To: Design
From: Engineering manager, construction toys
Subject: Solar puppy for the six-in-one kit

Schools and hobby shops want a first solar kit that a child of eight or over can build, run and rebuild. It makes six models, one at a time. This project covers the puppy: a small toy dog that moves about a table by itself in sunlight. We expect to make 200,000 a year.

What it must do:
- Run from light alone, without a battery, at 1 V and 0.05 W.
- Move about on a hard, smooth, dry table top.
- Let the child face its solar panel squarely to the sun, from 45° above the horizon to overhead, and hold that setting while it runs.
- Go together at home without tools, glue or soldering. Anything the child unplugs for the next model must come apart with 25 N or less.
- Take 5 N sideways on any one foot without lasting bend.

Limits:
- Standing, with the panel sloped about 25°: 75 mm long, 55 mm wide, 75 mm high.
- 25 g at most.
- EN 71-1.

The body frame and the drive unit are used again in the other models, which another team is designing. Their interfaces are fixed. Round plugs that the models share are 3.0 mm. The airboat stands two 3.0 mm struts on the drive unit, 39.4 mm apart across it. The car's rear axle is 2 mm and passes across the body frame.

We are a maker of toys and hobby kits. We have our own toolroom, plastics moulding, printing, die cutting, metal stamping and packing lines. Regular suppliers cover castings, wire goods, turned and headed parts, textiles, rubber, small motors and electronics.

**Design reasoning**

**What 0.05 W can move**

At 1 V the budget is 50 mA. I take a stock panel of 1 V and 75 mA, so the puppy still runs in about two thirds of full sun. Its two cells cover 2 × 27.3 × 11.2 = 611 mm². Full sun puts 0.61 W on them, so 0.075 W is a modest 12 %.

The motor is a stock coreless type, 6 mm across and 12 mm long. It turns at about 10,000 rpm unloaded at 1 V and gives 0.93 mN·m per ampere.

**Shaking instead of walking**

Cranked legs are the obvious choice. But lifting half of a 19 g toy (0.095 N) on a 3 mm crank takes 0.29 mN·m. The gear stage described below gives 0.16 mN·m at the panel's full 75 mA, so walking needs more gearing and four moving legs.

The puppy shuffles instead. Its legs are rigid, and a one-bladed tail turns out of balance and shakes the body. A hidden weight would do the same, but the dog needs a tail anyway.

The blade holds about 0.26 g with its centre 12 mm from the shaft, which is 3.1 g·mm. At 2,400 rpm (250 rad/s) it pulls with 0.19 N, the puppy's own weight. At the unloaded 3,800 rpm it pulls with 0.5 N.

**One pair of gears**

With the tail straight on the motor, 50 mA gives 0.047 mN·m. Lifting the blade over the top takes 0.03, and the shaking would load the motor's own small bearings.

A pinion of 8 teeth and a wheel of 21 give 2.625:1. At 85 % efficiency that is 0.10 mN·m at 50 mA. At 2,400 rpm the two shaft bearings carry 0.30 N together. With friction of 0.3 at a radius of 0.5 mm they take 0.045 mN·m, which leaves about half for the air and for speed.

The module is 0.4 and the centres are 5.8 mm apart. The shaft has 0.1 mm of play each way in its bearings, so the wheel's teeth are thinned by 0.14 mm and both roots keep 0.2 mm of room. At 5.9 mm the contact ratio is still about 1.2. The pinion is nylon and the wheel acetal, two plastics that run well together dry.

**A shell that is also the bearings**

The drive unit is an egg-shaped shell, 35.5 mm long, split through the output shaft's axis. The 1 mm shaft is laid in notches at the nose wall and on a rear post, and the other half closes them. Separate bushes would add pieces for loads below 1 N.

The stainless shaft is headed from wire. Its weakest section, 0.9 mm at the tail hub, sees 0.5 N × 7.5 mm, or about 50 MPa. A 1.6 mm collar backs the wheel. When a child pulls the tail off, the collar pushes the wheel's hub against a rib of the shell, so the wheel's press fit is spared. The tail hub's knurled seat still carries the whole pull, which needs a test. The shaft floats 0.3 mm each way, and the wheel stays within the pinion's width. A cap and a hub cover the shaft's ends.

The airboat's struts set the wings of the upper half: two 3 mm sockets 39.4 mm apart bring the span to 47 mm.

**A head that follows the sun**

A panel fixed flat on the back gets cos 45° = 71 % of a 45° sun, or 53 mA. That leaves almost nothing in hand. So the panel is the puppy's head, on a cranked neck link with a fork at each end. Each fork snaps on a 3 mm bar through a 2.5 mm mouth. A slot behind the bar lengthens the jaws, so that they spring back.

With the neck at its lowest click, the head tilts from about 7° nose up to 56° nose down. At the steepest setting the fork's heel meets a web under the tray, which keeps the head off the spinning cap.

The head weighs about 8 g on a 32 mm arm, or 2.5 N·mm at the neck, and twice that when shaken at 1 g. Friction fades as plastic relaxes, so the neck's bar has flutes 0.1 mm deep, which give clicks at 0, 25 and 50°. I estimate that they hold 20 N·mm. The head is nearly balanced on its own bar and needs only friction.

**Frame and feet**

The feet stand 30.2 mm apart along the body and 26 mm across it. Each leg is a channel with a tab that plugs into the chassis. A push of 5 N at a front foot makes 156 N·mm at the shoulder, or about 26 MPa in the leg's tab. The chassis ties the front sockets together with three cross walls, because the narrow waist alone would twist. A notch across its hips takes the car's axle.

**Wires without a plug**

A miniature connector would need crimping and is hard for small fingers. Each wire's bare end is pushed between the coils of a close-wound spring, which pinches it. There are two springs in the head and two in the drive unit, soldered at the factory. Slots lay the coils bare, and moulded plus and minus signs show the way round. A loop of slack under the head allows for either joint's swing.

**Making 200,000**

Thirteen ABS pieces are injection moulded, with walls of about 1.1 mm and mostly 1° of draft. Windows are formed where the mould's halves meet, so no mould needs slides. Press fits between mouldings use narrow ribs that crush, which forgives spread in their sizes. Pinion and wheel have pin gates on faces where nothing rubs. The springs are coiled from nickel-plated wire.

**Order of assembly**

1. The pinion goes on the motor, and the motor snaps into the lower half. The springs, soldered to its leads, go into their pockets.
2. The shaft, with wheel, hub and cap, is laid in, and the upper half is pressed on. The wires go into the springs while the slots are open.
3. The panel slides under a hook of the tray, and the bezel snaps over it.
4. The rear legs hook on the wings. The chassis presses on over them, with the wires passing up through it, and the front legs plug in.
5. Tail, neck and head follow, and last the wires' upper ends.

We do steps 1 to 3 at the factory. The child does steps 4 and 5, and opens the same joints for the next model.

**Check against the brief**

- Power, 1 V and 0.05 W: not shown yet. 1 V × 50 mA is exactly 0.05 W, but the load sets the current. Current and speed under load are to be tested.
- Moving about: to be tested. It keeps no course and will circle or back away in curves. Turned side-on to a 45° sun, a panel sloped 45° gets half its light, or 37 mA, and the bezel's rim then shades nearly 30 % of one cell. The two cells are in series, so only about 0.7 × 37 = 26 mA is left, and the puppy may stop until the child turns it back. That stays open: to keep 50 mA there it needs a 100 mA panel, set higher so that the rim casts no shade. The tail's tip clears the floor by only 1.3 mm, so carpet stops it.
- Aiming from 45° to overhead: met, 34° to overhead. The bezel's rim stands 4.1 mm above the cells, so a panel aimed more than about 20° off begins to shade itself.
- Holding the setting: to be tested. The head's friction will fade with age; if the head then sags, its bar needs flutes like the neck's.
- Size: met, about 68 × 47 × 64 mm with the wires, where 75 × 55 × 75 mm is allowed; the turning tail sweeps 48 mm across.
- Mass: met, 19.4 g of 25 g.
- 5 N on a foot: to be tested. The legs have margin (26 MPa, where ABS yields at about 40), but I expect the chassis to yield at about 7 N on one front foot.
- No tools, glue or soldering at home: met.
- Unplugging at 25 N or less: to be tested. I estimate 10 to 20 N for the legs, drive unit and tail; the pull on the neck's forks is still to be worked out.
- Pegs, struts and axle: met in size, with 3.0 mm sockets at 39.4 mm and a 2.1 mm notch. The sockets have no crush ribs, so their grip on the struts is to be tested.
- EN 71-1: to be tested.
- 200,000 a year: the processes suit it, but mould cavities, cycle times and assembly time must be worked out to show it.

Three weak spots remain. The neck has no stop after its last click, because other models need the swing; the head can then reach the tail's circle, and past about 90° the puppy tips over. The puppy needs a removable stop there, which isn't in the model yet. The shaft runs dry in ABS, so wear needs a life test. The bezel's catches are only 4.1 mm long: a 1 mm arm bent by 0.5 mm strains by 1.5 × 1 × 0.5 / 4.1² = 4.5 %, above ABS's yield unless the skirt gives way with it. Before release the barbs must shrink until the arm bends only 0.2 mm (1.8 %), or the arms must grow longer, and they need a test too.

design.py (build123d, millimetres) builds the pieces and their assembly, and ends with product, the parts list, where each made piece names the folder of its shop programs. Its other words: bodies: what moves as one, the first standing still; joins: how the copies of a body hold; joints: a tree, each at 0 in the pose drawn; holds_by: the pair that keeps a setting, or hand, or load; stops: copies that meet at the end of a range; couples: gears, screws, belts and cables; cables: drawn only; order: each copy with the way it comes from, and how far; show: about six seconds of the product at work; yearly: how many are made in a year; spec: the ratings, loads, sizes and flows of such a product; drives: what moves each axis. Part 1 of 2:

FILE: design.py
"""Solar puppy of a six-in-one kit: a panel feeds a motor, whose one-bladed tail shakes the body along."""

import math
from functools import cache

from build123d import *


SIDES = (1, -1)
WALL, RIB = 1.1, 1.05
DRAFT, RIB_DRAFT = 1.0, 0.6
SHUT = 3.5  # draft where the mould's halves meet through a window
PEG = 3.0  # feet, shaft fittings, sockets and fork bars
CRUSH, CREST, RELIEF = 0.1, 0.05, 0.05  # the narrow crest of each rib of a pin is crushed this far in its socket; between the ribs the pin has play
PLUG_CRUSH = 0.05  # legs, gearbox and tail are unplugged for the next model: each holds with 10 to 20 N
ROOM = 0.15  # each side of what lies in a pocket
PIN, PIN_LENGTH, PIN_BOSS = 1.5, 2.4, 3.4  # pins that close the shells

# Gearbox: x from its nose, z from the output shaft
SHAFT_Z, GEARBOX_X, GEARBOX_LENGTH = 25.5, -10.9, 35.5
SHELL_ROWS = [  # x, half width, depth of the cradle half, height of the winged half, fullness
    (-0.6, 3.4, 3.2, 3.5, 3.6),
    (3.0, 5.6, 6.0, 4.8, 3.2),
    (6.5, 8.1, 8.5, 5.7, 2.7),
    (10.0, 9.6, 9.8, 6.3, 2.5),
    (14.0, 10.1, 10.2, 6.6, 2.5),
    (18.0, 10.3, 10.3, 6.7, 2.5),
    (22.0, 10.4, 10.2, 6.7, 2.5),
    (26.0, 10.1, 9.5, 6.6, 2.5),
    (29.5, 9.1, 8.2, 6.2, 2.5),
    (33.0, 7.5, 6.6, 5.3, 2.5),
    (36.1, 4.9, 4.3, 4.0, 2.5),
]
SHELL_END_R, SHELL_REACH = 0.8, 11  # the egg lies within this reach of the shaft
SHOULDER_X, SHOULDER_Y, SHOULDER_Z = 3.7, 9.6, 3.8
WIRE_SLOT, WIRE_SLOT_Y = (7.7, 9.9), 4.8
SHELL_PINS = [(x, side * y) for x, y in ((3.3, 3.2), (25.8, 8.0)) for side in SIDES]
BEARING_D, BEARING_POST, TAIL_OPENING = 1.2, (31.2, 32.7), 4.2
THRUST_RIB_X = 27.0
CRADLE_TOP, CRADLE_SLOT, CRADLE_STRIP = -2.8, (12.3, 20.0), 0.9
CRADLE_D, BARB, BARB_PRESS = 6.04, 0.35, 0.2  # seat for the motor's 6 mm can; the barbs stay sprung on it
CLIP, CLIP_SLIT, CLIP_ROOT = (14.2, 18.2), 1.0, -8.4
NOSE_WINDOWS = [(1.8, 4.4, 1.3, -3.4), (5.6, 8.4, 1.8, -6.0)]  # from, to, half width, and the level that each reaches
COCKPIT_X, COCKPIT_R, COCKPIT_Z = 26.9, 2.8, -6.0
WING, WING_TIP, WING_R, WING_HEIGHT, WING_FLOOR = (12.2, 23.7), 23.5, 4.8, 1.9, 1.0
WING_SOCKET_Y, SOCKET_D, WING_SOCKET_TOP = 19.7, 4.9, 5.4
WING_RIB_Y, WING_RIB_TOP = 15.6, 1.3
WING_SIGN_X, WING_SIGN_Y, WING_SIGN_D = 16.2, 14.5, 4.8
MAST_SOCKET_X, MAST_SOCKET = 14.2, (1.6, 6.9)
KEY_HOLE, KEY_HOLE_Y, KEY_HOLE_Z = (19.7, 24.8), 2.2, 4.8

# Drive
MOTOR_D, MOTOR_LENGTH, MOTOR_SHAFT, MOTOR_SHAFT_OUT, MOTOR_NOSE = 6.0, 12.0, 0.8, 4.0, 2.2  # coreless motor 6 x 12
MOTOR_X = 22.3  # its front face
MOTOR_RPM, MOTOR_NM_PER_A, EFFICIENCY = 10000, 0.00093, 0.85  # speed without load at the panel's 1 V
PANEL_A, RUNNING_A = 0.075, 0.05
MODULE, PINION_TEETH, GEAR_TEETH, SHIFT = 0.4, 8, 21, 0.3
BACKLASH, ROOT_ROOM, ROOT_FLARE, LONG_TIPS = 0.14, 0.2, 0.12, 0.05  # the mesh stays free, and unbroken, wherever the shaft lies in its bearings
MOTOR_Z = -MODULE * (PINION_TEETH + GEAR_TEETH) / 2
PINION_X, PINION_WIDTH = 23.9, 2.4
GEAR_X, GEAR_WIDTH, GEAR_HUB, GEAR_HUB_D, GEAR_LEAD = 24.3, 1.3, 1.1, 2.8, 0.3
SHAFT_D, SHAFT_LENGTH, SHAFT_CHAMFER = 1.0, 42.0, 0.15
GEAR_GRIP, SHAFT_GRIP, SHAFT_SEAT = 0.03, 0.015, 3.3  # the shaft is knurled under the acetal gear and both ABS fittings, and drawn plain
SHAFT_COLLAR_D, SHAFT_COLLAR = 1.6, 0.5  # the gear is pressed up to this collar, which takes the pull when the tail is drawn off
SHAFT_END_D = 0.9  # the hub's seat, 0.95 over its knurl, passes freely through the gear
CAP_X, CAP_LENGTH, CAP_FLANGE_D, CAP_CONE, CAP_FLANGE = -2.1, 8.1, 4.7, 0.6, 1.8
SHAFT_X = CAP_X - SHAFT_SEAT
HUB_X = SHAFT_X + SHAFT_LENGTH - SHAFT_SEAT
HUB_BOSS_D, HUB_BOSS, HUB_FLANGE_D, HUB_COLLAR_D, HUB_COLLAR, HUB_PIN = 3.2, 2.5, 8.4, 4.8, 0.3, 5.2
TAIL_X = HUB_X + HUB_BOSS + WALL + HUB_COLLAR
TAIL_HUB_D, TAIL_SKIRT, TAIL_DOME, TAIL_WALL = 8.8, 2.8, 2.4, 0.95
BLADE_TIP, BLADE_LENGTH, BLADE_WIDTH, BLADE_THICK = 24.2, 22.0, 6.9, 1.2
BLADE_PITCH, BLADE_CONE, BLADE_Z, TAIL_ANGLE = 8, 8, 1.4, 39.5
BLADE_WEDGE = 4.5  # degrees by which its back thickens from tip to root

# Spring terminals
SPRING_D, SPRING_WIRE, SPRING_PITCH = 4.6, 0.4, 0.41  # close-wound with 0.5 N of initial tension, so that they pinch a wire's end; the coils are drawn a hair apart
COIL_R, SPRING_BEND = (SPRING_D - SPRING_WIRE) / 2, 0.8
MOTOR_COILS, PANEL_COILS = 21, 16
SPRING_SHANK, SPRING_FOOT = 1.7, 3.0  # the leg: from the first coil along the axis, then across it
SPRING_POCKET = (5.4, 15.9)  # the coil is 9.0 long and grows by a bare wire, which leaves 1.0 to spare
MOTOR_SPRING_X, MOTOR_SPRING_Y, SADDLE_X, SADDLE_Z = SPRING_POCKET[1] - ROOM, 6.0, 11.0, 1.2
WIRE_D, BARE_D = 1.2, 0.5  # a bare end goes right through its coil, and is pinched on both sides
LOOP_AT, LOOP_R, LOOP_Y, LOOP_PITCH = (3.0, 43.6), 4.6, 3.0, 1.6  # slack for either joint's whole range

# Chassis: z from the output shaft
CHASSIS_Y, CHASSIS_TOP, CHASSIS_EDGE_R = 16.0, 11.8, 1.4
CHEST, CHEST_Y, CHEST_BOTTOM, CHEST_R = (-11.7, -0.7), 8.0, 5.7, 1.6
CHEST_WINDOW, CHEST_WINDOW_Y = (-5.6, -1.8), (11.2, 13.6)
WAIST_X, WAIST_Y, WAIST_TOP, WAIST_BOTTOM = -10.7, 5.9, 9.7, MAST_SOCKET[1]
YOKE_END, YOKE_TOP, YOKE_WALL, YOKE_VALLEY = -0.85, 11.3, 1.5, 3.8  # three cross walls tie the front legs' sockets together
WIRE_WAY, WIRE_Y = (-5.9, -2.05), (WAIST_Y + CHEST_Y) / 2
WIRE_X = WIRE_WAY[1] - WIRE_D / 2 - 0.1  # each wire drops straight through its way into the gearbox's slot
HIP_X, HIP_R, HIP_BOTTOM, HIP_ARCH = 12.7, 6.0, 4.7, (9.0, 7.3)
AXLE_SLOT, AXLE_TOP = 2.1, 8.1
CLIP_WINDOW, CLIP_WINDOW_Y = (11.9, 14.2), (7.7, 10.2)
HIP_WINDOW, HIP_WINDOW_Y, HIP_WINDOW_Z = (10.6, 15.5), 2.3, 9.3
BAR_X, BAR_Z, POST_Y, POST_FOOT, POST_LEAN, BAR_BEND = 21.1, 14.5, 9.8, 6.2, 2, 2.2
CHEEK_Y, CHEEK, CHEEK_R, CHEEK_FOOT = 2.2, 1.15, 3.0, (21.8, 7.0)
FLUTE, FLUTES, FLUTE_PITCH = 0.1, 3, 25  # the neck's lips click into flutes of the bar at 0, 25 and 50 degrees
CHASSIS_PEG_END, TONGUE_END = 3.0, 5.5
FRONT_SOCKET, REAR_SOCKET = 4.8, 4.1  # depths

# Legs: x from the foot, y up from the floor, z outward
FOOT_X, FOOT_Y, FOOT_HEIGHT = 15.1, 13.0, 3.0
LEG_DEPTH, LEG_R, LEG_FLOOR = 4.0, 1.5, 0.75
FRONT_LEG_TOP, FRONT_LEG_BOTTOM = (4.0, 14.3), (-2.6, 2.3)
REAR_LEG_TOP, REAR_LEG_BOTTOM = (-6.9, 4.1), (-1.9, 2.8)
FRONT_TAB, FRONT_TAB_HEIGHT, REAR_TAB, REAR_TAB_HEIGHT = (4.7, 13.1), 4.2, (-5.8, 1.2), 4.0
TAB_DEPTH, TAB_TAPER, TAB_GRIP = 3.6, 0.6, 0.02
TAB_SLOT, TAB_SLOT_DEPTH, TAB_PEG_D, TAB_PEG_HEIGHT = 1.6, 2.4, 2.4, 7.0

# Head: x from the front of the window, z from the top of the bezel
HEAD_X, HEAD_Z, HEAD_TILT = -29.3, 43.4, 25.7
HEAD, HEAD_Y = (-7.5, 43.4), 18.0
NOSE_R, NOSE_CORNER, NAPE_R, NAPE_CORNER = 24.5, 13, 60, 11.5
SEAM, BEZEL_R, BEZEL_DRAFT, TRAY_BOTTOM, TRAY_R, TRAY_DRAFT = -2.1, 1.8, 3, -7.1, 3.5, 6
FLOOR = TRAY_BOTTOM + WALL
WINDOW, WINDOW_Y, WINDOW_R, SKIRT = (0.5, 32.0), 13.7, 1.3, -3.2
EAR_SLOT, EAR_SLOT_Y, TRAY_SLOT_Y = (35.2, 36.9), 4.4, 10.9
EAR_WALL_Y, EAR_TAB_Y, EAR_TAB = 9.9, (12.8, 14.6), 0.5
SIGN_X, SIGN_Y, SIGN, SIGN_BAR, SIGN_HEIGHT = 39.3, 9.3, 2.6, 0.9, 0.2
HEAD_PINS = [(-3.8, 3.5), (-3.8, -3.5), (38.5, 0)]
PANEL, PANEL_Y, PANEL_CORNER, BOARD, RESIN, RESIN_HEIGHT = (-1.0, 31.6), 12.9, 3.0, 0.8, (0.8, 30.4), 1.1
CELL, CELL_Y, CELL_THICK = (2.0, 29.3), (0.2, 11.4), 0.3
LINE_PITCH, LINES, LINE_WIDTH, BUS_WIDTH = 2.75, 4, 0.2, 1.1
PAD_X, PAD, SOLDER = 30.8, 0.05, 0.2  # line of the springs' feet, foil, and the solder beside each foot
PANEL_SPRING_X, PANEL_SPRING_Y, PANEL_SPRING_Z = PAD_X + SPRING_SHANK - SPRING_WIRE / 2, 7.2, -3.5
PANEL_SPRING_END = 40.7  # the coil is 7.0 long; grown by a bare wire it ends at 39.8, short of the tray's rounded floor
RAIL, HOOK_Y, HOOK = (12.0, 25.2), 3.2, 0.8
LUG_Y = (7.6, 9.4)
CATCH, CATCH_BARB, CATCH_NOSE = (26.2, 28.8), 0.55, 1.0  # barb and nose
CATCH_LEDGE = TRAY_BOTTOM - 0.2
CATCH_Y = WINDOW_Y - (SKIRT - CATCH_LEDGE) * math.tan(math.radians(SHUT))
FORK_SLOT_END, NOSE_SLOT, NOSE_SLOT_Y = 28.0, (0.5, 9.0), (5.4, 7.0)
HEAD_BAR_X, HEAD_BAR_Z, HEAD_CHEEK_R, HEAD_CHEEK_BASE = 16.0, -9.3, 2.5, 11.0

# Neck link: from the bumper bar along +x
LINK_WIDTH, LINK_DEPTH, LINK_SHORT, LINK_BEND, LINK_WEB = 4.2, 3.2, 6.7, 50, 1.0
FORK_MOUTH, LIP_R, FORK_GRIP = 2.5, 0.6, 0.17  # each lip opens 0.25 to pass its bar, and is moulded this far into it
THROAT, THROAT_DEPTH = 2.2, 4.2  # a slot behind the bar makes the jaws long enough to spring back
FORK_HEEL, FORK_ROOT = (-4.2, 2.4), (-6.4, 0.7)  # centres of the fork's rounded corners
LIP_Y = FORK_MOUTH / 2 + LIP_R
LIP_X = math.sqrt((PEG / 2 + LIP_R - FORK_GRIP) ** 2 - LIP_Y**2)
NECK_DOWN, NECK_BACK, NOSE_DOWN, NOSE_UP = -1, 177, -30, 33

HEAD_PLACE = Location((HEAD_X, 0, HEAD_Z), (0, -HEAD_TILT, 0))
NECK_AT = Vector(BAR_X, 0, SHAFT_Z + BAR_Z)
HEAD_AT = (HEAD_PLACE * Pos(HEAD_BAR_X, 0, HEAD_BAR_Z)).position
LINK_RISE = LINK_SHORT * math.sin(math.radians(LINK_BEND))
LINK_REACH = math.sqrt((HEAD_AT - NECK_AT).length ** 2 - LINK_RISE**2)
LINK_LONG = LINK_REACH - LINK_SHORT * math.cos(math.radians(LINK_BEND))
LINK_DROP = math.degrees(math.atan2(LINK_RISE, LINK_REACH) - math.atan2(HEAD_AT.Z - NECK_AT.Z, NECK_AT.X - HEAD_AT.X))
# With the nose down, the fork's heel meets a web under the tray, which keeps the head off the spinning cap
HEEL_DOWN = Vector(*FORK_HEEL).rotate(Axis.Z, 90 - LINK_BEND + LINK_DROP - HEAD_TILT + NOSE_DOWN)
STOP_X, STOP_Z = HEAD_BAR_X - HEEL_DOWN.Y - LIP_R, HEAD_BAR_Z + HEEL_DOWN.X - 0.3
# A terminal is turned about its axis until its leg lies beside the gearbox's rib, or on the panel's pad
LEG_REACH, LEG_LAG = math.hypot(COIL_R, SPRING_BEND), math.degrees(math.atan2(SPRING_BEND, COIL_R))
FOOT_DROP = PANEL_SPRING_Z - (FLOOR + BOARD + PAD + SPRING_WIRE / 2)
FOOT_TURN = LEG_LAG - math.degrees(math.acos(FOOT_DROP / LEG_REACH))
MOTOR_FOOT_WAY, PANEL_FOOT_WAY = 180 - LEG_LAG, 90 - FOOT_TURN  # each foot on the panel turns in across its coil, clear of the tray's hook
FOOT_SIDE = math.sqrt(LEG_REACH**2 - FOOT_DROP**2)


def slope(angle):
    return math.tan(math.radians(angle))


def across(half):
    return -half, half


def beside(side, y0, y1):
    return side * y0, side * y1


def level(x, y, z0, z1):
    """The sketch plane at z0 that looks toward z1."""
    return Plane((x, y, z0), x_dir=(1, 0, 0), z_dir=(0, 0, z1 - z0))


def block(xs, ys, z0, z1, r=0, draft=DRAFT):
    """A block that has its size at z0 and narrows toward z1."""
    length, width = abs(xs[1] - xs[0]), abs(ys[1] - ys[0])
    with BuildPart() as part:
        with BuildSketch(level(sum(xs) / 2, sum(ys) / 2, z0, z1)):
            RectangleRounded(length, width, r) if r else Rectangle(length, width)
        extrude(amount=abs(z1 - z0), taper=draft)
    return part.part


def rib(xs, ys, tip, root, r=0, draft=RIB_DRAFT):
    """A block that has its size at its tip and widens toward its root."""
    more = abs(tip - root) * slope(draft)
    return block((min(xs) - more, max(xs) + more), (min(ys) - more, max(ys) + more), root, tip, r and r + more, draft)


def post(x, y, d, z0, z1, draft=0.0, lead=0.0):
    """A round boss, pin or hole of diameter d at z1, which widens toward z0; lead chamfers its end."""
    height = abs(z1 - z0)
    with BuildPart() as part:
        with BuildSketch(level(x, y, z0, z1)):
            Circle(d / 2 + height * slope(draft))
        extrude(amount=height, taper=draft)
        if lead:
            chamfer(part.edges().group_by(Axis.Z)[-1 if z1 > z0 else 0], lead)
    return part.part


def ribbed_pin(x, y, hole, z0, z1, crush=CRUSH):
    """A pin with a lead-in at z1, whose three narrow ribs crush in that hole."""
    with BuildPart() as pin:
        with BuildSketch(level(x, y, z0, z1)):
            with PolarLocations(hole / 2 + crush + CREST / 2 / slope(30) - 0.4, 3):
                RegularPolygon(0.4, 3)
            Circle(hole / 2 + crush, mode=Mode.INTERSECT)
            Circle(hole / 2 - RELIEF)
        extrude(amount=abs(z1 - z0))
        add(post(x, y, hole + 2 * crush + 0.1, z0, z1, lead=0.5), mode=Mode.INTERSECT)
    return pin.part


def root_edge(part, z):
    """The circle in which a boss meets the face at z."""
    circles = part.edges().filter_by(GeomType.CIRCLE).filter_by(lambda edge: edge.is_closed)
    return circles.filter_by_position(Axis.Z, z - 0.01, z + 0.01).sort_by(SortBy.RADIUS)[0]


def rod(d, xs, y=0.0, z=0.0):
    """A cylinder along x."""
    with BuildPart() as part:
        with BuildSketch(Plane.YZ.offset(xs[0])):
            with Locations((y, z)):
                Circle(d / 2)
        extrude(amount=xs[1] - xs[0])
    return part.part


def trough(d, xs, y, z, toward, end_draft=DRAFT):
    """A round-bottomed slot along x, with its axis at y, z, that is open as far as the level toward."""
    way, flare = math.copysign(1, toward - z), abs(toward - z) * slope(DRAFT)
    with BuildPart() as part:
        with BuildSketch(Plane.YZ.offset(xs[0] - 2)):
            with BuildLine():
                Polyline((y - d / 2, z), (y - d / 2 - flare, toward), (y + d / 2 + flare, toward), (y + d / 2, z))
                ThreePointArc((y + d / 2, z), (y, z - way * d / 2), (y - d / 2, z))
            make_face()
        extrude(amount=xs[1] - xs[0] + 4)
        add(rib(xs, (y - d, y + d), z - way * (d / 2 + 0.1), toward + way, draft=end_draft), mode=Mode.INTERSECT)
    return part.part


# ---------------------------------------------------------------- gearbox


def shell_section(x, half, high, fullness, side):
    """Half an oval across x, whose sides lean in from the parting."""
    start, lean = -0.4, 0.25
    turns = [math.pi / 2 * (k / 60) ** 2 for k in range(61)]
    fine = [Vector(x, (half - lean * math.sin(t) ** (2 / fullness)) * abs(math.cos(t)) ** (2 / fullness), side * (start + (high - start) * math.sin(t) ** (2 / fullness))) for t in turns]
    quarter = Wire.make_polygon(fine, close=False)
    right = [quarter @ (k / 6) for k in range(7)]
    points = right + [Vector(p.X, -p.Y, p.Z) for p in right[-2::-1]]
    ways = [Vector(0, -lean, way * side * high).normalized() * quarter.length / 6 for way in SIDES]
    return Wire([Edge.make_spline(points, ways, parameters=list(range(13)), scale=False), Edge.make_line(points[-1], points[0])])


@cache
def shell_form(side, wall=0.0):
    """The egg of the winged half (side 1) or the cradle half (side -1); with a wall, the room inside it."""
    sections = []
    for k, row in enumerate(SHELL_ROWS):
        before, after = SHELL_ROWS[max(k - 1, 0)], SHELL_ROWS[min(k + 1, len(SHELL_ROWS) - 1)]
        half, high = (row[i] - wall * math.hypot(1, (after[i] - before[i]) / (after[0] - before[0])) for i in (1, 3 if side > 0 else 2))
        sections.append(shell_section(row[0], half, high, row[4], side))
    with BuildPart() as form:
        add(Solid.make_loft(sections))
        add(block((wall, GEARBOX_LENGTH - wall), across(15), -side * 0.2 * bool(wall), side * SHELL_REACH, draft=2), mode=Mode.INTERSECT)
        if not wall:
            fillet([edge for edge in form.edges() if abs(edge.center().Z) > 1], SHELL_END_R)
    return form.part


def shell_outside(side):
    with BuildPart() as shell:
        add(block((SHOULDER_X, WIRE_SLOT[1] - 0.8), across(SHOULDER_Y), 0, side * SHOULDER_Z, r=1.2, draft=2))
        fillet(shell.edges().group_by(Axis.Z)[-1 if side > 0 else 0], 0.8)
        add(shell_form(side))
    return shell.part


def shell_room(side):
    """What both halves have inside: pockets and seats for the springs, bosses and the shaft's rear bearing."""
    deep = side * SHELL_REACH
    with BuildPart() as room:
        add(shell_form(side, WALL))
        add(block((SHOULDER_X + WALL, WIRE_SLOT[1] - 0.5), across(SHOULDER_Y - RIB - 0.1), -side * 0.2, side * (SHOULDER_Z - WALL), r=0.5))
        for s in SIDES:
            add(rib((SHOULDER_X + 0.8, SPRING_POCKET[0]), beside(s, MOTOR_SPRING_Y - RIB / 2, MOTOR_SPRING_Y + RIB / 2), 0, deep), mode=Mode.SUBTRACT)
            add(rib((SPRING_POCKET[1], SPRING_POCKET[1] + RIB), beside(s, WIRE_SLOT_Y, SHELL_REACH), 0, deep), mode=Mode.SUBTRACT)  # the spring's foot hooks behind it
            add(rib((SADDLE_X, SADDLE_X + RIB), beside(s, MOTOR_D / 2 + 0.2, SHELL_REACH), side * SADDLE_Z, deep) - rod(SPRING_D + 2 * ROOM, (SADDLE_X - 1, SADDLE_X + 2), s * MOTOR_SPRING_Y), mode=Mode.SUBTRACT)
        add([post(x, y, PIN_BOSS, deep, 0, draft=RIB_DRAFT) for x, y in SHELL_PINS], mode=Mode.SUBTRACT)
        add(rib(BEARING_POST, across(BEARING_D / 2 + WALL), 0, deep), mode=Mode.SUBTRACT)
    return room.part


@cache
def shaft_notches(side):
    """The plain bearings of the output shaft, and the opening for the tail hub."""
    ways = [(BEARING_D, (-0.3, WALL + 0.5)), (BEARING_D, (BEARING_POST[0] - 0.4, BEARING_POST[1] + 0.3)), (TAIL_OPENING, (GEARBOX_LENGTH - WALL - 0.4, GEARBOX_LENGTH + 0.3))]
    return [trough(d, xs, 0, 0, -side * 0.2, SHUT) for d, xs in ways]


def wire_slots(side):
    return [rib(WIRE_SLOT, beside(s, WIRE_SLOT_Y, SHELL_REACH), 0, side * SHELL_REACH, draft=SHUT) for s in SIDES]


@cache
def cradle_hollow():
    seat, motor = CRADLE_D, (MOTOR_X - MOTOR_LENGTH - ROOM, MOTOR_X + ROOM)
    with BuildPart() as bay:
        add(rib((motor[0] - RIB, motor[1] + RIB), across(seat / 2 + RIB + 0.05), CRADLE_TOP, -SHELL_REACH))
        add(trough(seat, motor, 0, MOTOR_Z, 0), mode=Mode.SUBTRACT)
        add(trough(MOTOR_NOSE + 0.4, (MOTOR_X - 1, MOTOR_X + 2), 0, MOTOR_Z, 0), mode=Mode.SUBTRACT)
        add(trough(MOTOR_D - 2, (motor[0] - 2, motor[0] + 1), 0, MOTOR_Z, 0), mode=Mode.SUBTRACT)  # way for the leads
        for x in (CLIP[0] - CLIP_SLIT, CLIP[1]):  # slits free the clip's two arms
            add(rib((x, x + CLIP_SLIT), across(MOTOR_D), CLIP_ROOT, 0), mode=Mode.SUBTRACT)
        with BuildSketch(Plane.YZ.offset(CLIP[0] + 0.2)):
            for s in SIDES:
                corners = [(s * (seat / 2 + 0.3), MOTOR_Z), (s * (seat / 2 + 0.3), CRADLE_TOP), (s * (seat / 2 + 0.1), CRADLE_TOP), (s * (seat / 2 - BARB), barb_level() + 0.2), (s * (seat / 2 - BARB), MOTOR_Z)]
                Polygon(*corners[::s], align=None)
        extrude(amount=CLIP[1] - CLIP[0] - 0.4, dir=(1, 0, 0))  # barbs that clip the motor
    with BuildPart() as hollow:
        add(shell_room(-1))
        add(bay.part, mode=Mode.SUBTRACT)
        add(shaft_notches(-1))
        add([post(x, y, PIN, 0.1, -PIN_LENGTH - 0.4) for x, y in SHELL_PINS])
    return hollow.part


def barb_level():
    return MOTOR_Z + math.sqrt((CRADLE_D / 2) ** 2 - (CRADLE_D / 2 - BARB) ** 2) - BARB_PRESS


@cache
def cradle_windows():
    r, top = CRADLE_D / 2, barb_level()
    with BuildPart() as slots:  # they free the barbs' undersides
        with BuildSketch(Plane.YZ.offset(CRADLE_SLOT[0] - 1)):
            for s in SIDES:
                with BuildLine():
                    Polyline((s * (r - BARB), top), (s * (CRADLE_STRIP + 0.4), top), (s * CRADLE_STRIP, -SHELL_REACH), (s * (r + 0.1), -SHELL_REACH), (s * r, MOTOR_Z))
                    RadiusArc((s * r, MOTOR_Z), (s * (r - BARB), top), -s * r)
                make_face()
        extrude(amount=CRADLE_SLOT[1] - CRADLE_SLOT[0] + 2, dir=(1, 0, 0))
        add(block(CRADLE_SLOT, across(6), -SHELL_REACH, 0, draft=SHUT), mode=Mode.INTERSECT)
    with BuildPart() as cockpit:
        add(post(COCKPIT_X, 0, 2 * COCKPIT_R, -SHELL_REACH, COCKPIT_Z, draft=SHUT))
        add(rib((COCKPIT_X, COCKPIT_X + 5), across(5), COCKPIT_Z + 0.5, -SHELL_REACH - 0.5, draft=SHUT), mode=Mode.INTERSECT)
    fin_holes = [block((x0, x1), across(y), top - 4, top, draft=SHUT) for x0, x1, y, top in NOSE_WINDOWS]
    return [*slots.solids(), cockpit.part, *fin_holes, *wire_slots(-1)]


@cache
def cradle_outside():
    return shell_outside(-1)


def make_cradle_half():
    with BuildPart() as half:
        add(cradle_outside())
        add(cradle_hollow(), mode=Mode.SUBTRACT)
        add(cradle_windows(), mode=Mode.SUBTRACT)
    return half.part


@cache
def winged_outside():
    with BuildPart() as outside:
        add(block(WING, across(WING_TIP), 0, WING_HEIGHT, r=WING_R, draft=3))
        fillet(outside.edges().group_by(Axis.Z)[-1], 0.3)
        add(block((WING[0] + WALL, WING[1] - WALL), across(WING_TIP - WALL), WING_HEIGHT, WING_FLOOR, r=WING_R - WALL, draft=3), mode=Mode.SUBTRACT)
        for s in SIDES:
            add(block((WING[0] + WALL / 2, WING[1] - WALL / 2), beside(s, WING_RIB_Y - RIB / 2, WING_RIB_Y + RIB / 2), 0.5, WING_RIB_TOP))
            add(post(sum(WING) / 2, s * WING_SOCKET_Y, SOCKET_D, 0.5, WING_SOCKET_TOP, draft=RIB_DRAFT))
            add(post(sum(WING) / 2, s * WING_SOCKET_Y, PEG, WING_SOCKET_TOP, WING_FLOOR, draft=RIB_DRAFT), mode=Mode.SUBTRACT)
        add(shell_outside(1))
        add(post(MAST_SOCKET_X, 0, SOCKET_D, 3, MAST_SOCKET[1], draft=DRAFT))
    return outside.part


@cache
def winged_hollow():
    with BuildPart() as hollow:
        add(shell_room(1))
        add(post(MAST_SOCKET_X, 0, SOCKET_D, 8, MAST_SOCKET[0], draft=DRAFT), mode=Mode.SUBTRACT)
        add(rib((THRUST_RIB_X, BEARING_POST[0] + 0.3), across(RIB / 2), BEARING_D / 2 + 0.2, 8), mode=Mode.SUBTRACT)  # limits the shaft's end float
        add(shaft_notches(1))
    return hollow.part


@cache
def winged_windows():
    return [post(MAST_SOCKET_X, 0, PEG, 8, MAST_SOCKET[0]), rib(KEY_HOLE, across(KEY_HOLE_Y), KEY_HOLE_Z, 8, draft=2), *wire_slots(1)]


def winged_pins():
    return [ribbed_pin(x, y, PIN, 0, -PIN_LENGTH) for x, y in SHELL_PINS]


def polarity_signs(x, y):
    """Minus on the right, plus on the left."""
    with BuildSketch() as signs:
        with Locations((x, y), (x, -y)):
            Rectangle(SIGN_BAR, SIGN)
        with Locations((x, -y)):
            Rectangle(SIGN, SIGN_BAR)
    return signs.sketch


def wing_signs():
    with BuildPart() as signs:
        with BuildSketch():
            with Locations(*[(WING_SIGN_X, s * WING_SIGN_Y) for s in SIDES]):
                Circle(WING_SIGN_D / 2)
                Circle(WING_SIGN_D / 2 - 0.4, mode=Mode.SUBTRACT)
            add(polarity_signs(WING_SIGN_X, WING_SIGN_Y))
        extrude(amount=-SIGN_HEIGHT)
    return list(signs.solids())


def make_winged_half():
    with BuildPart() as half:
        add(winged_outside())
        add(winged_hollow(), mode=Mode.SUBTRACT)
        add(winged_windows(), mode=Mode.SUBTRACT)
        add(winged_pins())
        add(wing_signs())
    return half.part


# ---------------------------------------------------------------- drive


def make_motor_can():
    with BuildPart() as can:
        Cylinder(MOTOR_D / 2, MOTOR_LENGTH, align=(Align.CENTER, Align.CENTER, Align.MAX))
        fillet(can.edges().group_by(Axis.Z)[-1], 0.4)
        Cylinder(MOTOR_NOSE / 2, 1.0)
        with Locations((0, 0, -MOTOR_LENGTH)):
            Cylinder(MOTOR_D / 2 - 0.5, 0.8, mode=Mode.SUBTRACT)  # the end cap lies inside the rim
        with Locations((0, 0, 0.5)):
            Hole(MOTOR_SHAFT / 2 + 0.03, MOTOR_LENGTH - 1.5)
    return can.part


def make_motor_shaft():
    with BuildPart() as shaft:
        with Locations((0, 0, MOTOR_SHAFT_OUT)):
            Cylinder(MOTOR_SHAFT / 2, MOTOR_SHAFT_OUT + MOTOR_LENGTH - 3, align=(Align.CENTER, Align.CENTER, Align.MAX))
        chamfer(shaft.edges().group_by(Axis.Z)[-1], 0.1)
    return shaft.part


def gear_outline(teeth, shift, thinner, longer, deeper, flare):
    """Involute teeth of 20 degrees, one of them on -x."""
    pitch, pressure = MODULE * teeth / 2, math.radians(20)
    base, tip, root = pitch * math.cos(pressure), pitch + MODULE * (1 + shift) + longer, pitch - MODULE * (1 - shift) - deeper
    thick = (MODULE * (math.pi / 2 + 2 * shift * math.tan(pressure)) - thinner) / (2 * pitch)

    def half_angle(r):
        roll = math.acos(min(base / r, 1))
        return thick + math.tan(pressure) - pressure - math.tan(roll) + roll

    foot = half_angle(base) + flare / root

    def at(r, angle):
        return r * math.cos(angle), r * math.sin(angle)

    with BuildSketch() as outline:
        with BuildLine():
            for k in range(teeth):
                middle, step = math.pi + 2 * math.pi * k / teeth, 2 * math.pi / teeth
                for s in SIDES:
                    ThreePointArc(*(at(r, middle + s * half_angle(r)) for r in (base, (base + tip) / 2, tip)))
                    Line(at(root, middle + s * foot), at(base, middle + s * half_angle(base)))
                ThreePointArc(at(tip, middle - half_angle(tip)), at(tip, middle), at(tip, middle + half_angle(tip)))
                ThreePointArc(at(root, middle + foot), at(root, middle + step / 2), at(root, middle + step - foot))
        make_face()
    return outline.sketch


def make_pinion():
    r = MOTOR_SHAFT / 2
    with BuildPart() as pinion:
        extrude(gear_outline(PINION_TEETH, SHIFT, 0, 0, ROOT_ROOM + LONG_TIPS, 0), amount=PINION_WIDTH, dir=(0, 0, 1))
        with BuildSketch():  # three ribs crush on the motor's smooth shaft
            Circle(r + RELIEF)
            with PolarLocations(r + 0.1, 3):
                RegularPolygon(0.3, 3, rotation=180, mode=Mode.SUBTRACT)
            Circle(r - CRUSH / 2)
        extrude(amount=PINION_WIDTH, mode=Mode.SUBTRACT)
        Cone(r + 0.2, r - CRUSH - 0.05, 0.5, align=(Align.CENTER, Align.CENTER, Align.MIN), mode=Mode.SUBTRACT)
    return pinion.part


def make_spur_gear():
    bore = SHAFT_D - GEAR_GRIP
    with BuildPart() as gear:
        extrude(gear_outline(GEAR_TEETH, -SHIFT, BACKLASH, LONG_TIPS, ROOT_ROOM, ROOT_FLARE), amount=GEAR_WIDTH, dir=(0, 0, 1))
        add(post(0, 0, GEAR_HUB_D, GEAR_WIDTH, GEAR_WIDTH + GEAR_HUB, draft=2))
        fillet(root_edge(gear, GEAR_WIDTH), 0.3)
        Hole(bore / 2)
        Cone(bore / 2 + GEAR_LEAD / 2, bore / 2, GEAR_LEAD, align=(Align.CENTER, Align.CENTER, Align.MIN), mode=Mode.SUBTRACT)
    return gear.part


def shaft_profile():
    """Radius and height of each corner, from the nose: the collar for the gear, and the thinner seat for the hub."""
    r, end, collar, c = SHAFT_D / 2, SHAFT_END_D / 2, SHAFT_COLLAR_D / 2, SHAFT_CHAMFER
    gear, hub = GEAR_X - SHAFT_X, HUB_X - SHAFT_X
    return [
        (0, 0), (r - c, 0), (r, c),
        (r, gear - SHAFT_COLLAR - c), (collar, gear - SHAFT_COLLAR), (collar, gear), (r, gear),
        (r, hub - c), (end, hub), (end, SHAFT_LENGTH - c), (end - c, SHAFT_LENGTH), (0, SHAFT_LENGTH)]


def make_output_shaft():
    with BuildPart() as shaft:
        with BuildSketch(Plane.XZ):
            Polygon(*shaft_profile(), align=None)
        revolve(axis=Axis.Z)
    return shaft.part


def shaft_seat(d):
    """The blind bore of a fitting for a shaft end of that diameter, with its lead-in."""
    r = (d - SHAFT_GRIP) / 2
    with BuildPart() as seat:
        with BuildSketch(Plane.XZ):
            Polygon((0, 0), (r + 0.2, 0), (r, 0.3), (r, SHAFT_SEAT), (0, SHAFT_SEAT), align=None)
        revolve(axis=Axis.Z)
    return seat.part


def make_nose_cap():
    with BuildPart() as cap:
        add(post(0, 0, CAP_FLANGE_D, CAP_CONE, CAP_FLANGE, draft=2))
        fillet(cap.edges().group_by(Axis.Z)[-1], 0.5)
        extrude(cap.faces().sort_by(Axis.Z)[0], amount=CAP_CONE, taper=50)
        add(post(0, 0, PEG - 0.1, CAP_FLANGE, CAP_LENGTH, draft=RIB_DRAFT))
        fillet(cap.edges().group_by(Axis.Z)[-1], 1.2)
        fillet(root_edge(cap, CAP_FLANGE), 0.25)
        add(shaft_seat(SHAFT_D), mode=Mode.SUBTRACT)
    return cap.part


def make_tail_hub():
    collar = HUB_BOSS + WALL
    with BuildPart() as hub:
        add(post(0, 0, HUB_BOSS_D, HUB_BOSS, 0, draft=DRAFT))
        add(post(0, 0, HUB_FLANGE_D, HUB_BOSS, collar, draft=2))
        fillet(hub.edges().group_by(Axis.Z)[-1], 0.4)
        fillet(root_edge(hub, HUB_BOSS), 0.25)
        add(post(0, 0, HUB_COLLAR_D, collar, collar + HUB_COLLAR, draft=2))
        add(ribbed_pin(0, 0, PEG, collar + HUB_COLLAR, collar + HUB_COLLAR + HUB_PIN, PLUG_CRUSH))
        add(shaft_seat(SHAFT_END_D), mode=Mode.SUBTRACT)
    return hub.part


def blade_plane():
    return Plane((0, 0, BLADE_Z), z_dir=(slope(BLADE_CONE), slope(BLADE_PITCH), 1))


def tail_hollow():
    with BuildPart() as hollow:
        add(post(0, 0, TAIL_HUB_D - 2 * TAIL_WALL, 0, TAIL_SKIRT + 0.4))
        add(post(0, 0, PEG + 2 * TAIL_WALL, TAIL_SKIRT + 1, 0), mode=Mode.SUBTRACT)
        add(post(0, 0, PEG, 0, TAIL_SKIRT + TAIL_DOME))
        Cone(PEG / 2 + 0.2, PEG / 2, 0.4, align=(Align.CENTER, Align.CENTER, Align.MIN))
    return hollow.part


def make_tail():
    with BuildPart() as tail:
        with BuildSketch():
            with Locations((BLADE_LENGTH / 2 - BLADE_TIP, 0)):
                Ellipse(BLADE_LENGTH / 2, BLADE_WIDTH / 2)
        extrude(amount=10, both=True)
        tip = (-BLADE_TIP, 0, BLADE_Z + BLADE_TIP * slope(BLADE_CONE) + BLADE_THICK / 2)
        split(bisect_by=Plane(tip, z_dir=(slope(BLADE_CONE - BLADE_WEDGE), slope(BLADE_PITCH), 1)), keep=Keep.BOTTOM)
        split(bisect_by=blade_plane().offset(-BLADE_THICK / 2), keep=Keep.TOP)
        fillet(tail.edges().filter_by(lambda edge: edge.is_closed), 0.3)
        add(tail_dome())
        add(tail_hollow(), mode=Mode.SUBTRACT)
    return tail.part


def tail_dome():
    with BuildPart() as dome:
        add(post(0, 0, TAIL_HUB_D, 0, TAIL_SKIRT + TAIL_DOME))
        fillet(dome.edges().group_by(Axis.Z)[-1], TAIL_DOME + 0.1)
    return dome.part


def terminal_leg(foot_way):
    """Tip of the foot, both corners of the leg, and the start of the first coil."""
    start = Vector(COIL_R, 0, SPRING_WIRE / 2)
    knee = start - Vector(0, math.tau * COIL_R, SPRING_PITCH).normalized() * (SPRING_BEND + 0.02)
    heel = Vector(knee.X, knee.Y, start.Z - SPRING_SHANK)
    return [heel + Vector(SPRING_FOOT, 0, 0).rotate(Axis.Z, foot_way), heel, knee, start]


def terminal(coils, foot_way):
    """A close-wound coil on z = 0, with a cranked leg below it that takes the solder."""
    leg = terminal_leg(foot_way)
    with BuildPart() as spring:
        with BuildLine():
            FilletPolyline(*leg, radius=SPRING_BEND)
            Helix(SPRING_PITCH, coils * SPRING_PITCH, COIL_R, center=(0, 0, SPRING_WIRE / 2))
        with BuildSketch(Plane(leg[0], z_dir=leg[1] - leg[0])):
            Circle(SPRING_WIRE / 2)
        sweep()
    return spring.part


def make_spring_terminal():
    return terminal(MOTOR_COILS, MOTOR_FOOT_WAY)


def make_panel_terminal():
    return terminal(PANEL_COILS, PANEL_FOOT_WAY)


# ---------------------------------------------------------------- chassis and legs


def barrel(r, half, bottom, edge):
    """A round-topped block across the body: the hips, or the room in them."""
    with BuildPart() as part:
        add(block((HIP_X - r, HIP_X + r), across(half), bottom, CHASSIS_TOP - HIP_R + r))
        fillet(part.edges().filter_by(Axis.Y).group_by(Axis.Z)[-1], r - 0.4)
        if edge:
            fillet([e for e in part.edges() if abs(e.center().Y) > half - 1 and e.center().Z > bottom + 0.1], edge)
    return part.part


def bumper_line():
    foot = POST_Y + (BAR_Z - POST_FOOT) * slope(POST_LEAN)
    return [(-foot, POST_FOOT), (-POST_Y, BAR_Z), (POST_Y, BAR_Z), (foot, POST_FOOT)]


@cache
def under_bumper():
    """The room below the bumper's middle line, which the mould's core fills."""
    foot = bumper_line()[-1][0] + 3 * slope(POST_LEAN)
    with BuildPart() as room:
        with BuildSketch(Plane.YZ.offset(BAR_X - 4)) as outline:
            Polygon((foot, POST_FOOT - 3), (POST_Y, BAR_Z), (-POST_Y, BAR_Z), (-foot, POST_FOOT - 3), align=None)
            fillet(outline.vertices().group_by(Axis.Y)[-1], BAR_BEND)
        extrude(amount=10)
        add(rib((BAR_X - PEG / 2 - 0.1, BAR_X + CHEEK_R + 0.5), across(15), BAR_Z + 0.5, 0, draft=3), mode=Mode.INTERSECT)
    return room.part


def bumper_cheek(side):
    """One of the two fins that keep the neck link in the middle of the bar; its draft runs both ways from the parting."""
    ys, xs = beside(side, CHEEK_Y, CHEEK_Y + CHEEK), (HIP_X, BAR_X + 5)
    with BuildPart() as fin:
        with BuildSketch(Plane.XZ):
            with Locations((BAR_X, BAR_Z)):
                Circle(CHEEK_R)
            Polygon((BAR_X - CHEEK_R - 0.3, CHEEK_FOOT[1]), CHEEK_FOOT, (BAR_X + CHEEK_R * 0.97, BAR_Z - CHEEK_R * 0.24), (BAR_X - CHEEK_R, BAR_Z), align=None)
        extrude(amount=5, both=True)
    with BuildPart() as cheek:
        add(block(xs, ys, BAR_Z, BAR_Z + 4, draft=RIB_DRAFT))
        add(rib(xs, ys, BAR_Z, 5) - under_bumper())
        add(block(xs, ys, BAR_Z, 5, draft=RIB_DRAFT) & under_bumper())
        add(fin.part, mode=Mode.INTERSECT)
    return cheek.part


def tab_socket(side, foot_x, tab, bottom, depth):
    return block((foot_x + tab[0], foot_x + tab[1]), beside(side, FOOT_Y - TAB_DEPTH / 2, FOOT_Y + TAB_DEPTH / 2), bottom - 0.5, bottom + depth, draft=TAB_TAPER)


@cache
def chassis_hollow():
    """All that is open from below."""
    with BuildPart() as hollow:
        add(barrel(HIP_R - WALL - 0.1, FOOT_Y - TAB_DEPTH / 2 - WALL, HIP_BOTTOM - 0.5, 0))
        add(block((WAIST_X + YOKE_WALL, WIRE_WAY[0] - YOKE_WALL), across(CHEST_Y), HIP_BOTTOM - 0.5, WAIST_TOP - WALL))
        add(block((WIRE_WAY[0], YOKE_END + 0.5), across(CHEST_Y - 0.1), HIP_BOTTOM - 0.5, WAIST_BOTTOM, draft=SHUT))  # the gearbox passes under the yoke
        for xs in ((WIRE_WAY[0] + 0.3, WIRE_WAY[1]), (YOKE_END, HIP_X - 3)):
            add(block(xs, across(WAIST_Y - YOKE_WALL), HIP_BOTTOM - 0.5, WAIST_TOP - WALL))
        with BuildSketch(Plane.YZ.offset(HIP_X - HIP_R - 0.2)):  # the gearbox passes under the hips
            with BuildLine():
                ThreePointArc((-HIP_ARCH[0], HIP_BOTTOM), (0, HIP_ARCH[1]), (HIP_ARCH[0], HIP_BOTTOM))
                Polyline((HIP_ARCH[0], HIP_BOTTOM), (0, HIP_BOTTOM - 0.5), (-HIP_ARCH[0], HIP_BOTTOM))
            make_face()
        extrude(amount=2 * HIP_R + 0.8, dir=(1, 0, 0))
        add(trough(AXLE_SLOT, across(CHASSIS_Y + 0.2), 0, AXLE_TOP - AXLE_SLOT / 2, HIP_BOTTOM - 0.5, SHUT).rotate(Axis.Z, 90).translate((HIP_X, 0, 0)))
        for s in SIDES:
            add(block((WAIST_X + YOKE_WALL, WIRE_WAY[0] - YOKE_WALL), beside(s, WAIST_Y, CHEST_Y), HIP_BOTTOM - 0.5, YOKE_TOP - YOKE_WALL))
            add(block((WIRE_WAY[0] + 0.3, WIRE_WAY[1]), beside(s, WAIST_Y, CHEST_Y - 0.3), WAIST_BOTTOM - 0.5, YOKE_TOP, r=0.5))
            add(tab_socket(s, -FOOT_X, FRONT_TAB, CHEST_BOTTOM, FRONT_SOCKET))
            add(block((-FOOT_X + FRONT_TAB[0] + WALL, -FOOT_X + FRONT_TAB[1] - WALL), beside(s, CHEST_Y + WALL, FOOT_Y), CHEST_BOTTOM - 0.5, CHEST_BOTTOM + FRONT_SOCKET))
            add(tab_socket(s, FOOT_X, REAR_TAB, HIP_BOTTOM, REAR_SOCKET))
        peg_x = GEARBOX_X + MAST_SOCKET_X
        add(rib((peg_x - RIB / 2, peg_x + RIB / 2), across(WAIST_Y), WAIST_BOTTOM, WAIST_TOP), mode=Mode.SUBTRACT)
    return hollow.part


def gearbox_pegs():
    # A peg for the winged half's round socket, and a tongue that keys its square hole
    key_x = GEARBOX_X + KEY_HOLE[0] + 0.2
    return [ribbed_pin(GEARBOX_X + MAST_SOCKET_X, 0, PEG, WAIST_TOP - 0.5, CHASSIS_PEG_END, PLUG_CRUSH), rib((key_x, key_x + WALL), across(KEY_HOLE_Y - 0.1), TONGUE_END, WAIST_TOP + 0.5)]


@cache
def chassis_windows():
    """All that is open from above."""
    rear_peg, top = FOOT_X + sum(REAR_TAB) / 2, CHASSIS_TOP + 1
    windows = [rib(HIP_WINDOW, across(HIP_WINDOW_Y), HIP_WINDOW_Z, top, draft=2)]
    for s in SIDES:
        windows.append(rib(CHEST_WINDOW, beside(s, *CHEST_WINDOW_Y), CHEST_BOTTOM + FRONT_SOCKET, top, draft=2))
        windows.append(rib(CLIP_WINDOW, beside(s, *CLIP_WINDOW_Y), HIP_WINDOW_Z + 0.5, top, draft=2))
        windows.append(rib((rear_peg - TAB_PEG_D / 2 - ROOM, rear_peg + TAB_PEG_D / 2 + ROOM), beside(s, FOOT_Y - TAB_PEG_D / 2 - ROOM, FOOT_Y + TAB_DEPTH / 2), HIP_BOTTOM + REAR_SOCKET, top, r=TAB_PEG_D / 2, draft=2))
    return windows


def yoke():
    """The beam between the front legs' sockets, with a valley for the neck link."""
    with BuildPart() as beam:
        add(block((WAIST_X, YOKE_END), across(CHEST_Y + 2), CHEST_BOTTOM, YOKE_TOP))
        add(rib((WAIST_X - 1, YOKE_END + 1), across(YOKE_VALLEY), WAIST_TOP, CHASSIS_TOP, draft=45), mode=Mode.SUBTRACT)
        fillet(beam.edges().filter_by(lambda edge: edge.center().X < WAIST_X + 0.2 and edge.center().Z > WAIST_TOP - 0.1), 1.0)
    return beam.part


def bar_flutes():
    """Where the lips of the neck's fork lie at each click."""
    seat = PEG / 2 - FLUTE + LIP_R
    lip = math.degrees(math.acos(LIP_X / seat))
    with BuildPart() as flutes:
        with BuildSketch(Plane((BAR_X, 0, BAR_Z), x_dir=(1, 0, 0), z_dir=(0, -1, 0))):
            for s in SIDES:
                with PolarLocations(seat, FLUTES, LINK_DROP + s * lip, -FLUTES * FLUTE_PITCH):
                    Circle(LIP_R)
            Circle(PEG / 2 + 0.1, mode=Mode.INTERSECT)
        extrude(amount=CHEEK_Y - 0.05, both=True)
    return flutes.part


@cache
def chassis_outside():
    with BuildPart() as chassis:
        for s in SIDES:
            add(block(CHEST, beside(s, CHEST_Y, CHASSIS_Y), CHEST_BOTTOM, CHASSIS_TOP, r=CHEST_R))
        fillet(chassis.edges().group_by(Axis.Z)[-1], CHASSIS_EDGE_R)
        add(barrel(HIP_R, CHASSIS_Y, HIP_BOTTOM, CHASSIS_EDGE_R))
        add(block((WIRE_WAY[1], HIP_X - 2), across(WAIST_Y), WAIST_BOTTOM, WAIST_TOP))
        add(yoke())
        with BuildLine(Plane.YZ.offset(BAR_X)):
            FilletPolyline(*bumper_line(), radius=BAR_BEND)
        with BuildSketch(Plane((BAR_X, 0, BAR_Z), z_dir=(0, 1, 0))):
            Circle(PEG / 2)
        sweep()
        for s, (y, z) in zip((-1, 1), bumper_line()[::3]):
            with Locations((BAR_X, y, z)):
                Sphere(PEG / 2 - 0.02)
            add(block((HIP_X + 3, BAR_X), (y + s * 0.05, y + s * (PEG / 2 - 0.15)), POST_FOOT, POST_FOOT + 2, draft=3))
            add(bumper_cheek(s))
        add(bar_flutes(), mode=Mode.SUBTRACT)
    return chassis.part


def make_chassis():
    with BuildPart() as chassis:
        add(chassis_outside())
        add(chassis_hollow(), mode=Mode.SUBTRACT)
        add(chassis_windows(), mode=Mode.SUBTRACT)
        add(gearbox_pegs())
    return chassis.part


def leg_plan(rear):
    """Top and bottom edge of the shank, height of its shoulder, span and height of its tab."""
    if rear:
        return REAR_LEG_TOP, REAR_LEG_BOTTOM, SHAFT_Z + HIP_BOTTOM, REAR_TAB, REAR_TAB_HEIGHT
    return FRONT_LEG_TOP, FRONT_LEG_BOTTOM, SHAFT_Z + CHEST_BOTTOM, FRONT_TAB, FRONT_TAB_HEIGHT


def leg_shank(rear):
    top, bottom, shoulder, _, _ = leg_plan(rear)
    with BuildSketch() as shank:
        Polygon((bottom[0], FOOT_HEIGHT), (bottom[1], FOOT_HEIGHT), (top[1], shoulder), (top[0], shoulder), align=None)
        fillet(shank.vertices().group_by(Axis.Y)[0], LEG_R + 0.3)
    return shank.sketch


def leg_tab(rear):
    """It has the taper of its socket, a lead-in, and a crush rib on each narrow side."""
    _, _, shoulder, tab, height = leg_plan(rear)
    foot, half = Plane((sum(tab) / 2, shoulder - 0.5, 0), x_dir=(1, 0, 0), z_dir=(0, 1, 0)), (tab[1] - tab[0]) / 2
    with BuildPart() as part:
        with BuildSketch(foot):
            Rectangle(2 * (half - RELIEF), TAB_DEPTH + TAB_GRIP)
        extrude(amount=height + 0.5, taper=TAB_TAPER)
        chamfer(part.edges().group_by(Axis.Y)[-1], 0.35)
        for s in SIDES:
            for up, sunk in ((0.2, 0), (height - 0.4, (height - 0.4) * slope(TAB_TAPER)), (height + 0.1, PLUG_CRUSH + 0.2)):
                with BuildSketch(foot.offset(up)):
                    with Locations((s * (half + PLUG_CRUSH - sunk - 0.4), 0)):
                        RegularPolygon(0.4, 4)
            loft(ruled=True)
    return part.part

def leg_notch(rear):
    """The rear leg hooks over the wing's edge; the front leg's tab is slotted."""
    _, _, shoulder, tab, height = leg_plan(rear)
    with BuildSketch() as notch:
        if rear:
            with Locations((GEARBOX_X + WING[1] + ROOM - FOOT_X, SHAFT_Z + WING_HEIGHT / 2)):
                Rectangle(8, WING_HEIGHT + 2 * ROOM, align=(Align.MAX, Align.CENTER))
        else:
            with Locations((sum(tab) / 2, shoulder + height)):
                SlotOverall(2 * TAB_SLOT_DEPTH, TAB_SLOT, rotation=90)
    return notch.sketch


@cache
def leg_channel(rear):
    _, _, shoulder, tab, height = leg_plan(rear)
    with BuildSketch() as outline:
        add(leg_shank(rear))
        with Locations((sum(tab) / 2, shoulder + (height - 0.5) / 2)):
            Rectangle(tab[1] - tab[0], height + 0.5)
        add(leg_notch(rear), mode=Mode.SUBTRACT)
        offset(amount=-WALL - 0.5)
        offset(amount=0.5)  # rounds the corners
    with BuildPart() as channel:
        extrude(outline.sketch.translate((0, 0, LEG_FLOOR)), amount=LEG_FLOOR + LEG_DEPTH / 2, dir=(0, 0, -1))
        fillet(channel.edges().group_by(Axis.Z)[-1], 0.4)
    return channel.part


def leg(rear):
    _, _, shoulder, tab, _ = leg_plan(rear)
    with BuildPart() as part:
        extrude(leg_shank(rear), amount=LEG_DEPTH / 2, taper=DRAFT)
        fillet(part.edges().group_by(Axis.Z)[-1].sort_by(Axis.Y)[:-1], LEG_R)
        extrude(-leg_shank(rear).face(), amount=LEG_DEPTH / 2, taper=DRAFT)
        add(leg_tab(rear))
        add(round_peg(0, PEG, FOOT_HEIGHT + 0.9, 0))
        if rear:
            add(round_peg(sum(tab) / 2, TAB_PEG_D, shoulder + REAR_TAB_HEIGHT - 0.5, shoulder + TAB_PEG_HEIGHT))
        extrude(leg_notch(rear), amount=LEG_DEPTH, both=True, mode=Mode.SUBTRACT)
        add(leg_channel(rear), mode=Mode.SUBTRACT)
    return part.part


def round_peg(x, d, root, tip):
    with BuildPart() as peg:
        with BuildSketch(Plane((x, root, 0), z_dir=(0, tip - root, 0))):
            Circle(d / 2)
        extrude(amount=abs(tip - root))
        fillet(peg.edges().group_by(Axis.Y)[-1 if tip > root else 0], 0.8)
    return peg.part


def make_front_left_leg():
    return leg(False)


def make_rear_left_leg():
    return leg(True)


def make_front_right_leg():
    with BuildPart() as part:
        mirror(leg(False), about=Plane.XY)
    return part.part


def make_rear_right_leg():
    with BuildPart() as part:
        mirror(leg(True), about=Plane.XY)
    return part.part


# ---------------------------------------------------------------- neck and head


def link_strip(depth, short_of):
    """The cranked middle of the link, ending short of both bars."""
    bend = math.radians(LINK_BEND)
    end = (LINK_LONG + (LINK_SHORT - short_of) * math.cos(bend), (LINK_SHORT - short_of) * math.sin(bend))
    with BuildSketch() as strip:
        with BuildLine():
            FilletPolyline((short_of, 0), (LINK_LONG, 0), end, radius=LINK_DEPTH * 0.7)
        trace(line_width=depth)
    return strip.sketch


def fork_outline():
    """Two tapered jaws about a bar at the origin, open toward +x. The lips press the bar back onto the throat's edges."""
    corners = [(LIP_X, LIP_Y), FORK_HEEL, FORK_ROOT]
    with BuildSketch() as fork:
        Polygon(*corners, *[(x, -y) for x, y in corners[::-1]], align=None)
        offset(amount=LIP_R)
        Ellipse(PEG / 2 - 0.1, PEG / 2 + 0.08, mode=Mode.SUBTRACT)
        Rectangle(PEG, 2 * LIP_Y, align=(Align.MIN, Align.CENTER), mode=Mode.SUBTRACT)
        SlotOverall(2 * THROAT_DEPTH, THROAT, mode=Mode.SUBTRACT)
        with Locations((LIP_X, LIP_Y), (LIP_X, -LIP_Y)):
            Circle(LIP_R)
    return fork.sketch


def make_neck_link():
    bars = [Location((0, 0, 0), 180), Location((LINK_REACH, LINK_RISE, 0), LINK_BEND)]
    fork = fork_outline()
    with BuildSketch() as groove:
        with Locations((-FORK_ROOT[0], 0)):
            Rectangle(LINK_LONG + FORK_ROOT[0], LINK_DEPTH - 2 * RIB, align=(Align.MIN, Align.CENTER))
    with BuildPart() as link:
        with BuildSketch():
            add(link_strip(LINK_DEPTH, THROAT_DEPTH + 0.3))
            with Locations(*bars):
                add(fork)
        extrude(amount=LINK_WIDTH / 2, both=True)
        for s in SIDES:
            extrude(groove.sketch.translate((0, 0, s * LINK_WEB / 2)), amount=LINK_WIDTH, dir=(0, 0, s), mode=Mode.SUBTRACT)
    return link.part


def head_outline(inset=0.0):
    """Round nose, straight sides and a flatter nape."""
    with BuildSketch() as outline:
        with Locations((HEAD[0] + NOSE_R, 0)):
            Circle(NOSE_R - inset)
            Rectangle(40, 2 * NOSE_R, align=(Align.MIN, Align.CENTER))
        with Locations((HEAD[1] - NAPE_R, 0)):
            Circle(NAPE_R - inset, mode=Mode.INTERSECT)
        Rectangle(100, 2 * (HEAD_Y - inset), mode=Mode.INTERSECT)
        corners = outline.vertices().filter_by(lambda v: abs(v.Y) > 10).sort_by(Axis.X)
        fillet(corners[:2], NOSE_CORNER - inset)
        fillet(outline.vertices().filter_by(lambda v: abs(v.Y) > 10).sort_by(Axis.X)[-2:], NAPE_CORNER - inset)
    return outline.face()


def head_dish(inset, bottom, r, draft):
    """The head's outline from the seam up or down to a face with a rounded edge."""
    up = bottom > SEAM
    face = head_outline(inset).translate((0, 0, SEAM))
    with BuildPart() as dish:
        extrude(face if (face.normal_at().Z > 0) == up else -face, amount=abs(bottom - SEAM), taper=draft)
        fillet(dish.edges().group_by(Axis.Z)[-1 if up else 0], r)
    return dish.part


def bezel_ribs():
    """The window's skirt, the lugs that hold the panel's front edge, and the pins."""
    skirt = rib((WINDOW[0] - RIB, WINDOW[1] + RIB), across(WINDOW_Y + RIB), SKIRT, -0.5, r=WINDOW_R + RIB)
    lugs = [rib((PANEL[0] - 0.5, WINDOW[0] - 0.2), beside(s, *LUG_Y), FLOOR + BOARD + ROOM, -0.5) for s in SIDES]
    stops = [rib((PANEL[0] - ROOM - RIB, PANEL[0] - ROOM), beside(s, *LUG_Y), FLOOR + 0.2, -0.5) for s in SIDES]
    pins = [ribbed_pin(x, y, PIN, -0.5, SEAM - PIN_LENGTH) for x, y in HEAD_PINS]
    return [skirt, *lugs, *stops, *pins]


def bezel_catches():
    """Two arms hang from the window's sides and snap under the tray's floor."""
    top, low, nose = WINDOW_Y, CATCH_Y, CATCH_LEDGE - CATCH_NOSE
    corners = [(top + 0.2, SKIRT + 0.5), (top, SKIRT), (low, CATCH_LEDGE), (low - CATCH_BARB, CATCH_LEDGE), (low - CATCH_BARB, CATCH_LEDGE - 0.2), (low + 0.1, nose), (low + 0.6, nose), (low + RIB - 0.15, CATCH_LEDGE), (top + RIB, SKIRT + 0.5)]
    with BuildPart() as catches:
        for s in SIDES:
            with BuildSketch(Plane.YZ.offset(CATCH[0] - 1)):
                Polygon(*[(s * y, z) for y, z in corners[::s]], align=None)
            extrude(amount=CATCH[1] - CATCH[0] + 2, dir=(1, 0, 0))
        add(rib(CATCH, across(HEAD_Y), nose, 0), mode=Mode.INTERSECT)
    return catches.solids()


def spring_arches():
    return [trough(SPRING_D + 2 * ROOM, (WINDOW[1] - 0.3, WINDOW[1] + 2), s * PANEL_SPRING_Y, PANEL_SPRING_Z, SKIRT - 1, SHUT) for s in SIDES]


def bezel_window():
    return rib(WINDOW, across(WINDOW_Y), SKIRT, 1, r=WINDOW_R, draft=2)


def ear_tabs(play=0.0):
    """Two tabs of the tray stand in notches of the bezel's ears; with play, the notches."""
    xs = (EAR_SLOT[1] - 4 * play, EAR_SLOT[1] + RIB + 4 * play)
    return [block(xs, beside(s, EAR_TAB_Y[0] - play, EAR_TAB_Y[1] + play), SEAM - 0.1, SEAM + EAR_TAB + play, draft=SHUT) for s in SIDES]


def bezel_room():
    with BuildPart() as room:
        add(head_dish(WALL, -WALL, BEZEL_R - WALL, BEZEL_DRAFT))
        for s in SIDES:  # walls of the slots
            add(rib((EAR_SLOT[0] - RIB, EAR_SLOT[1] + RIB), beside(s, EAR_WALL_Y, HEAD_Y), SEAM, 0), mode=Mode.SUBTRACT)
        add(ear_tabs(ROOM))
    return room.part


def bezel_slots():
    """They lay the springs' coils bare for the wires."""
    return [rib(EAR_SLOT, beside(s, EAR_SLOT_Y, HEAD_Y + 1), SEAM, 1, draft=2) for s in SIDES]


def make_bezel():
    with BuildPart() as bezel:
        add(head_dish(0, 0, BEZEL_R, BEZEL_DRAFT))
        add(bezel_room(), mode=Mode.SUBTRACT)
        add(bezel_ribs())
        add(bezel_window(), mode=Mode.SUBTRACT)
        fillet(bezel.faces().sort_by(Axis.Z)[-1].inner_wires()[0].edges(), 0.6)
        add(bezel_catches())
        add(spring_arches(), mode=Mode.SUBTRACT)
        add(bezel_slots(), mode=Mode.SUBTRACT)
        extrude(polarity_signs(SIGN_X, SIGN_Y), amount=SIGN_HEIGHT)
    return bezel.part


def tray_room():
    return head_dish(WALL, FLOOR, TRAY_R - WALL, TRAY_DRAFT)


def fork_slot():
    return rib((STOP_X + 0.3, FORK_SLOT_END), across(CHEEK_Y), HEAD_BAR_Z, FLOOR + 0.5, draft=3)
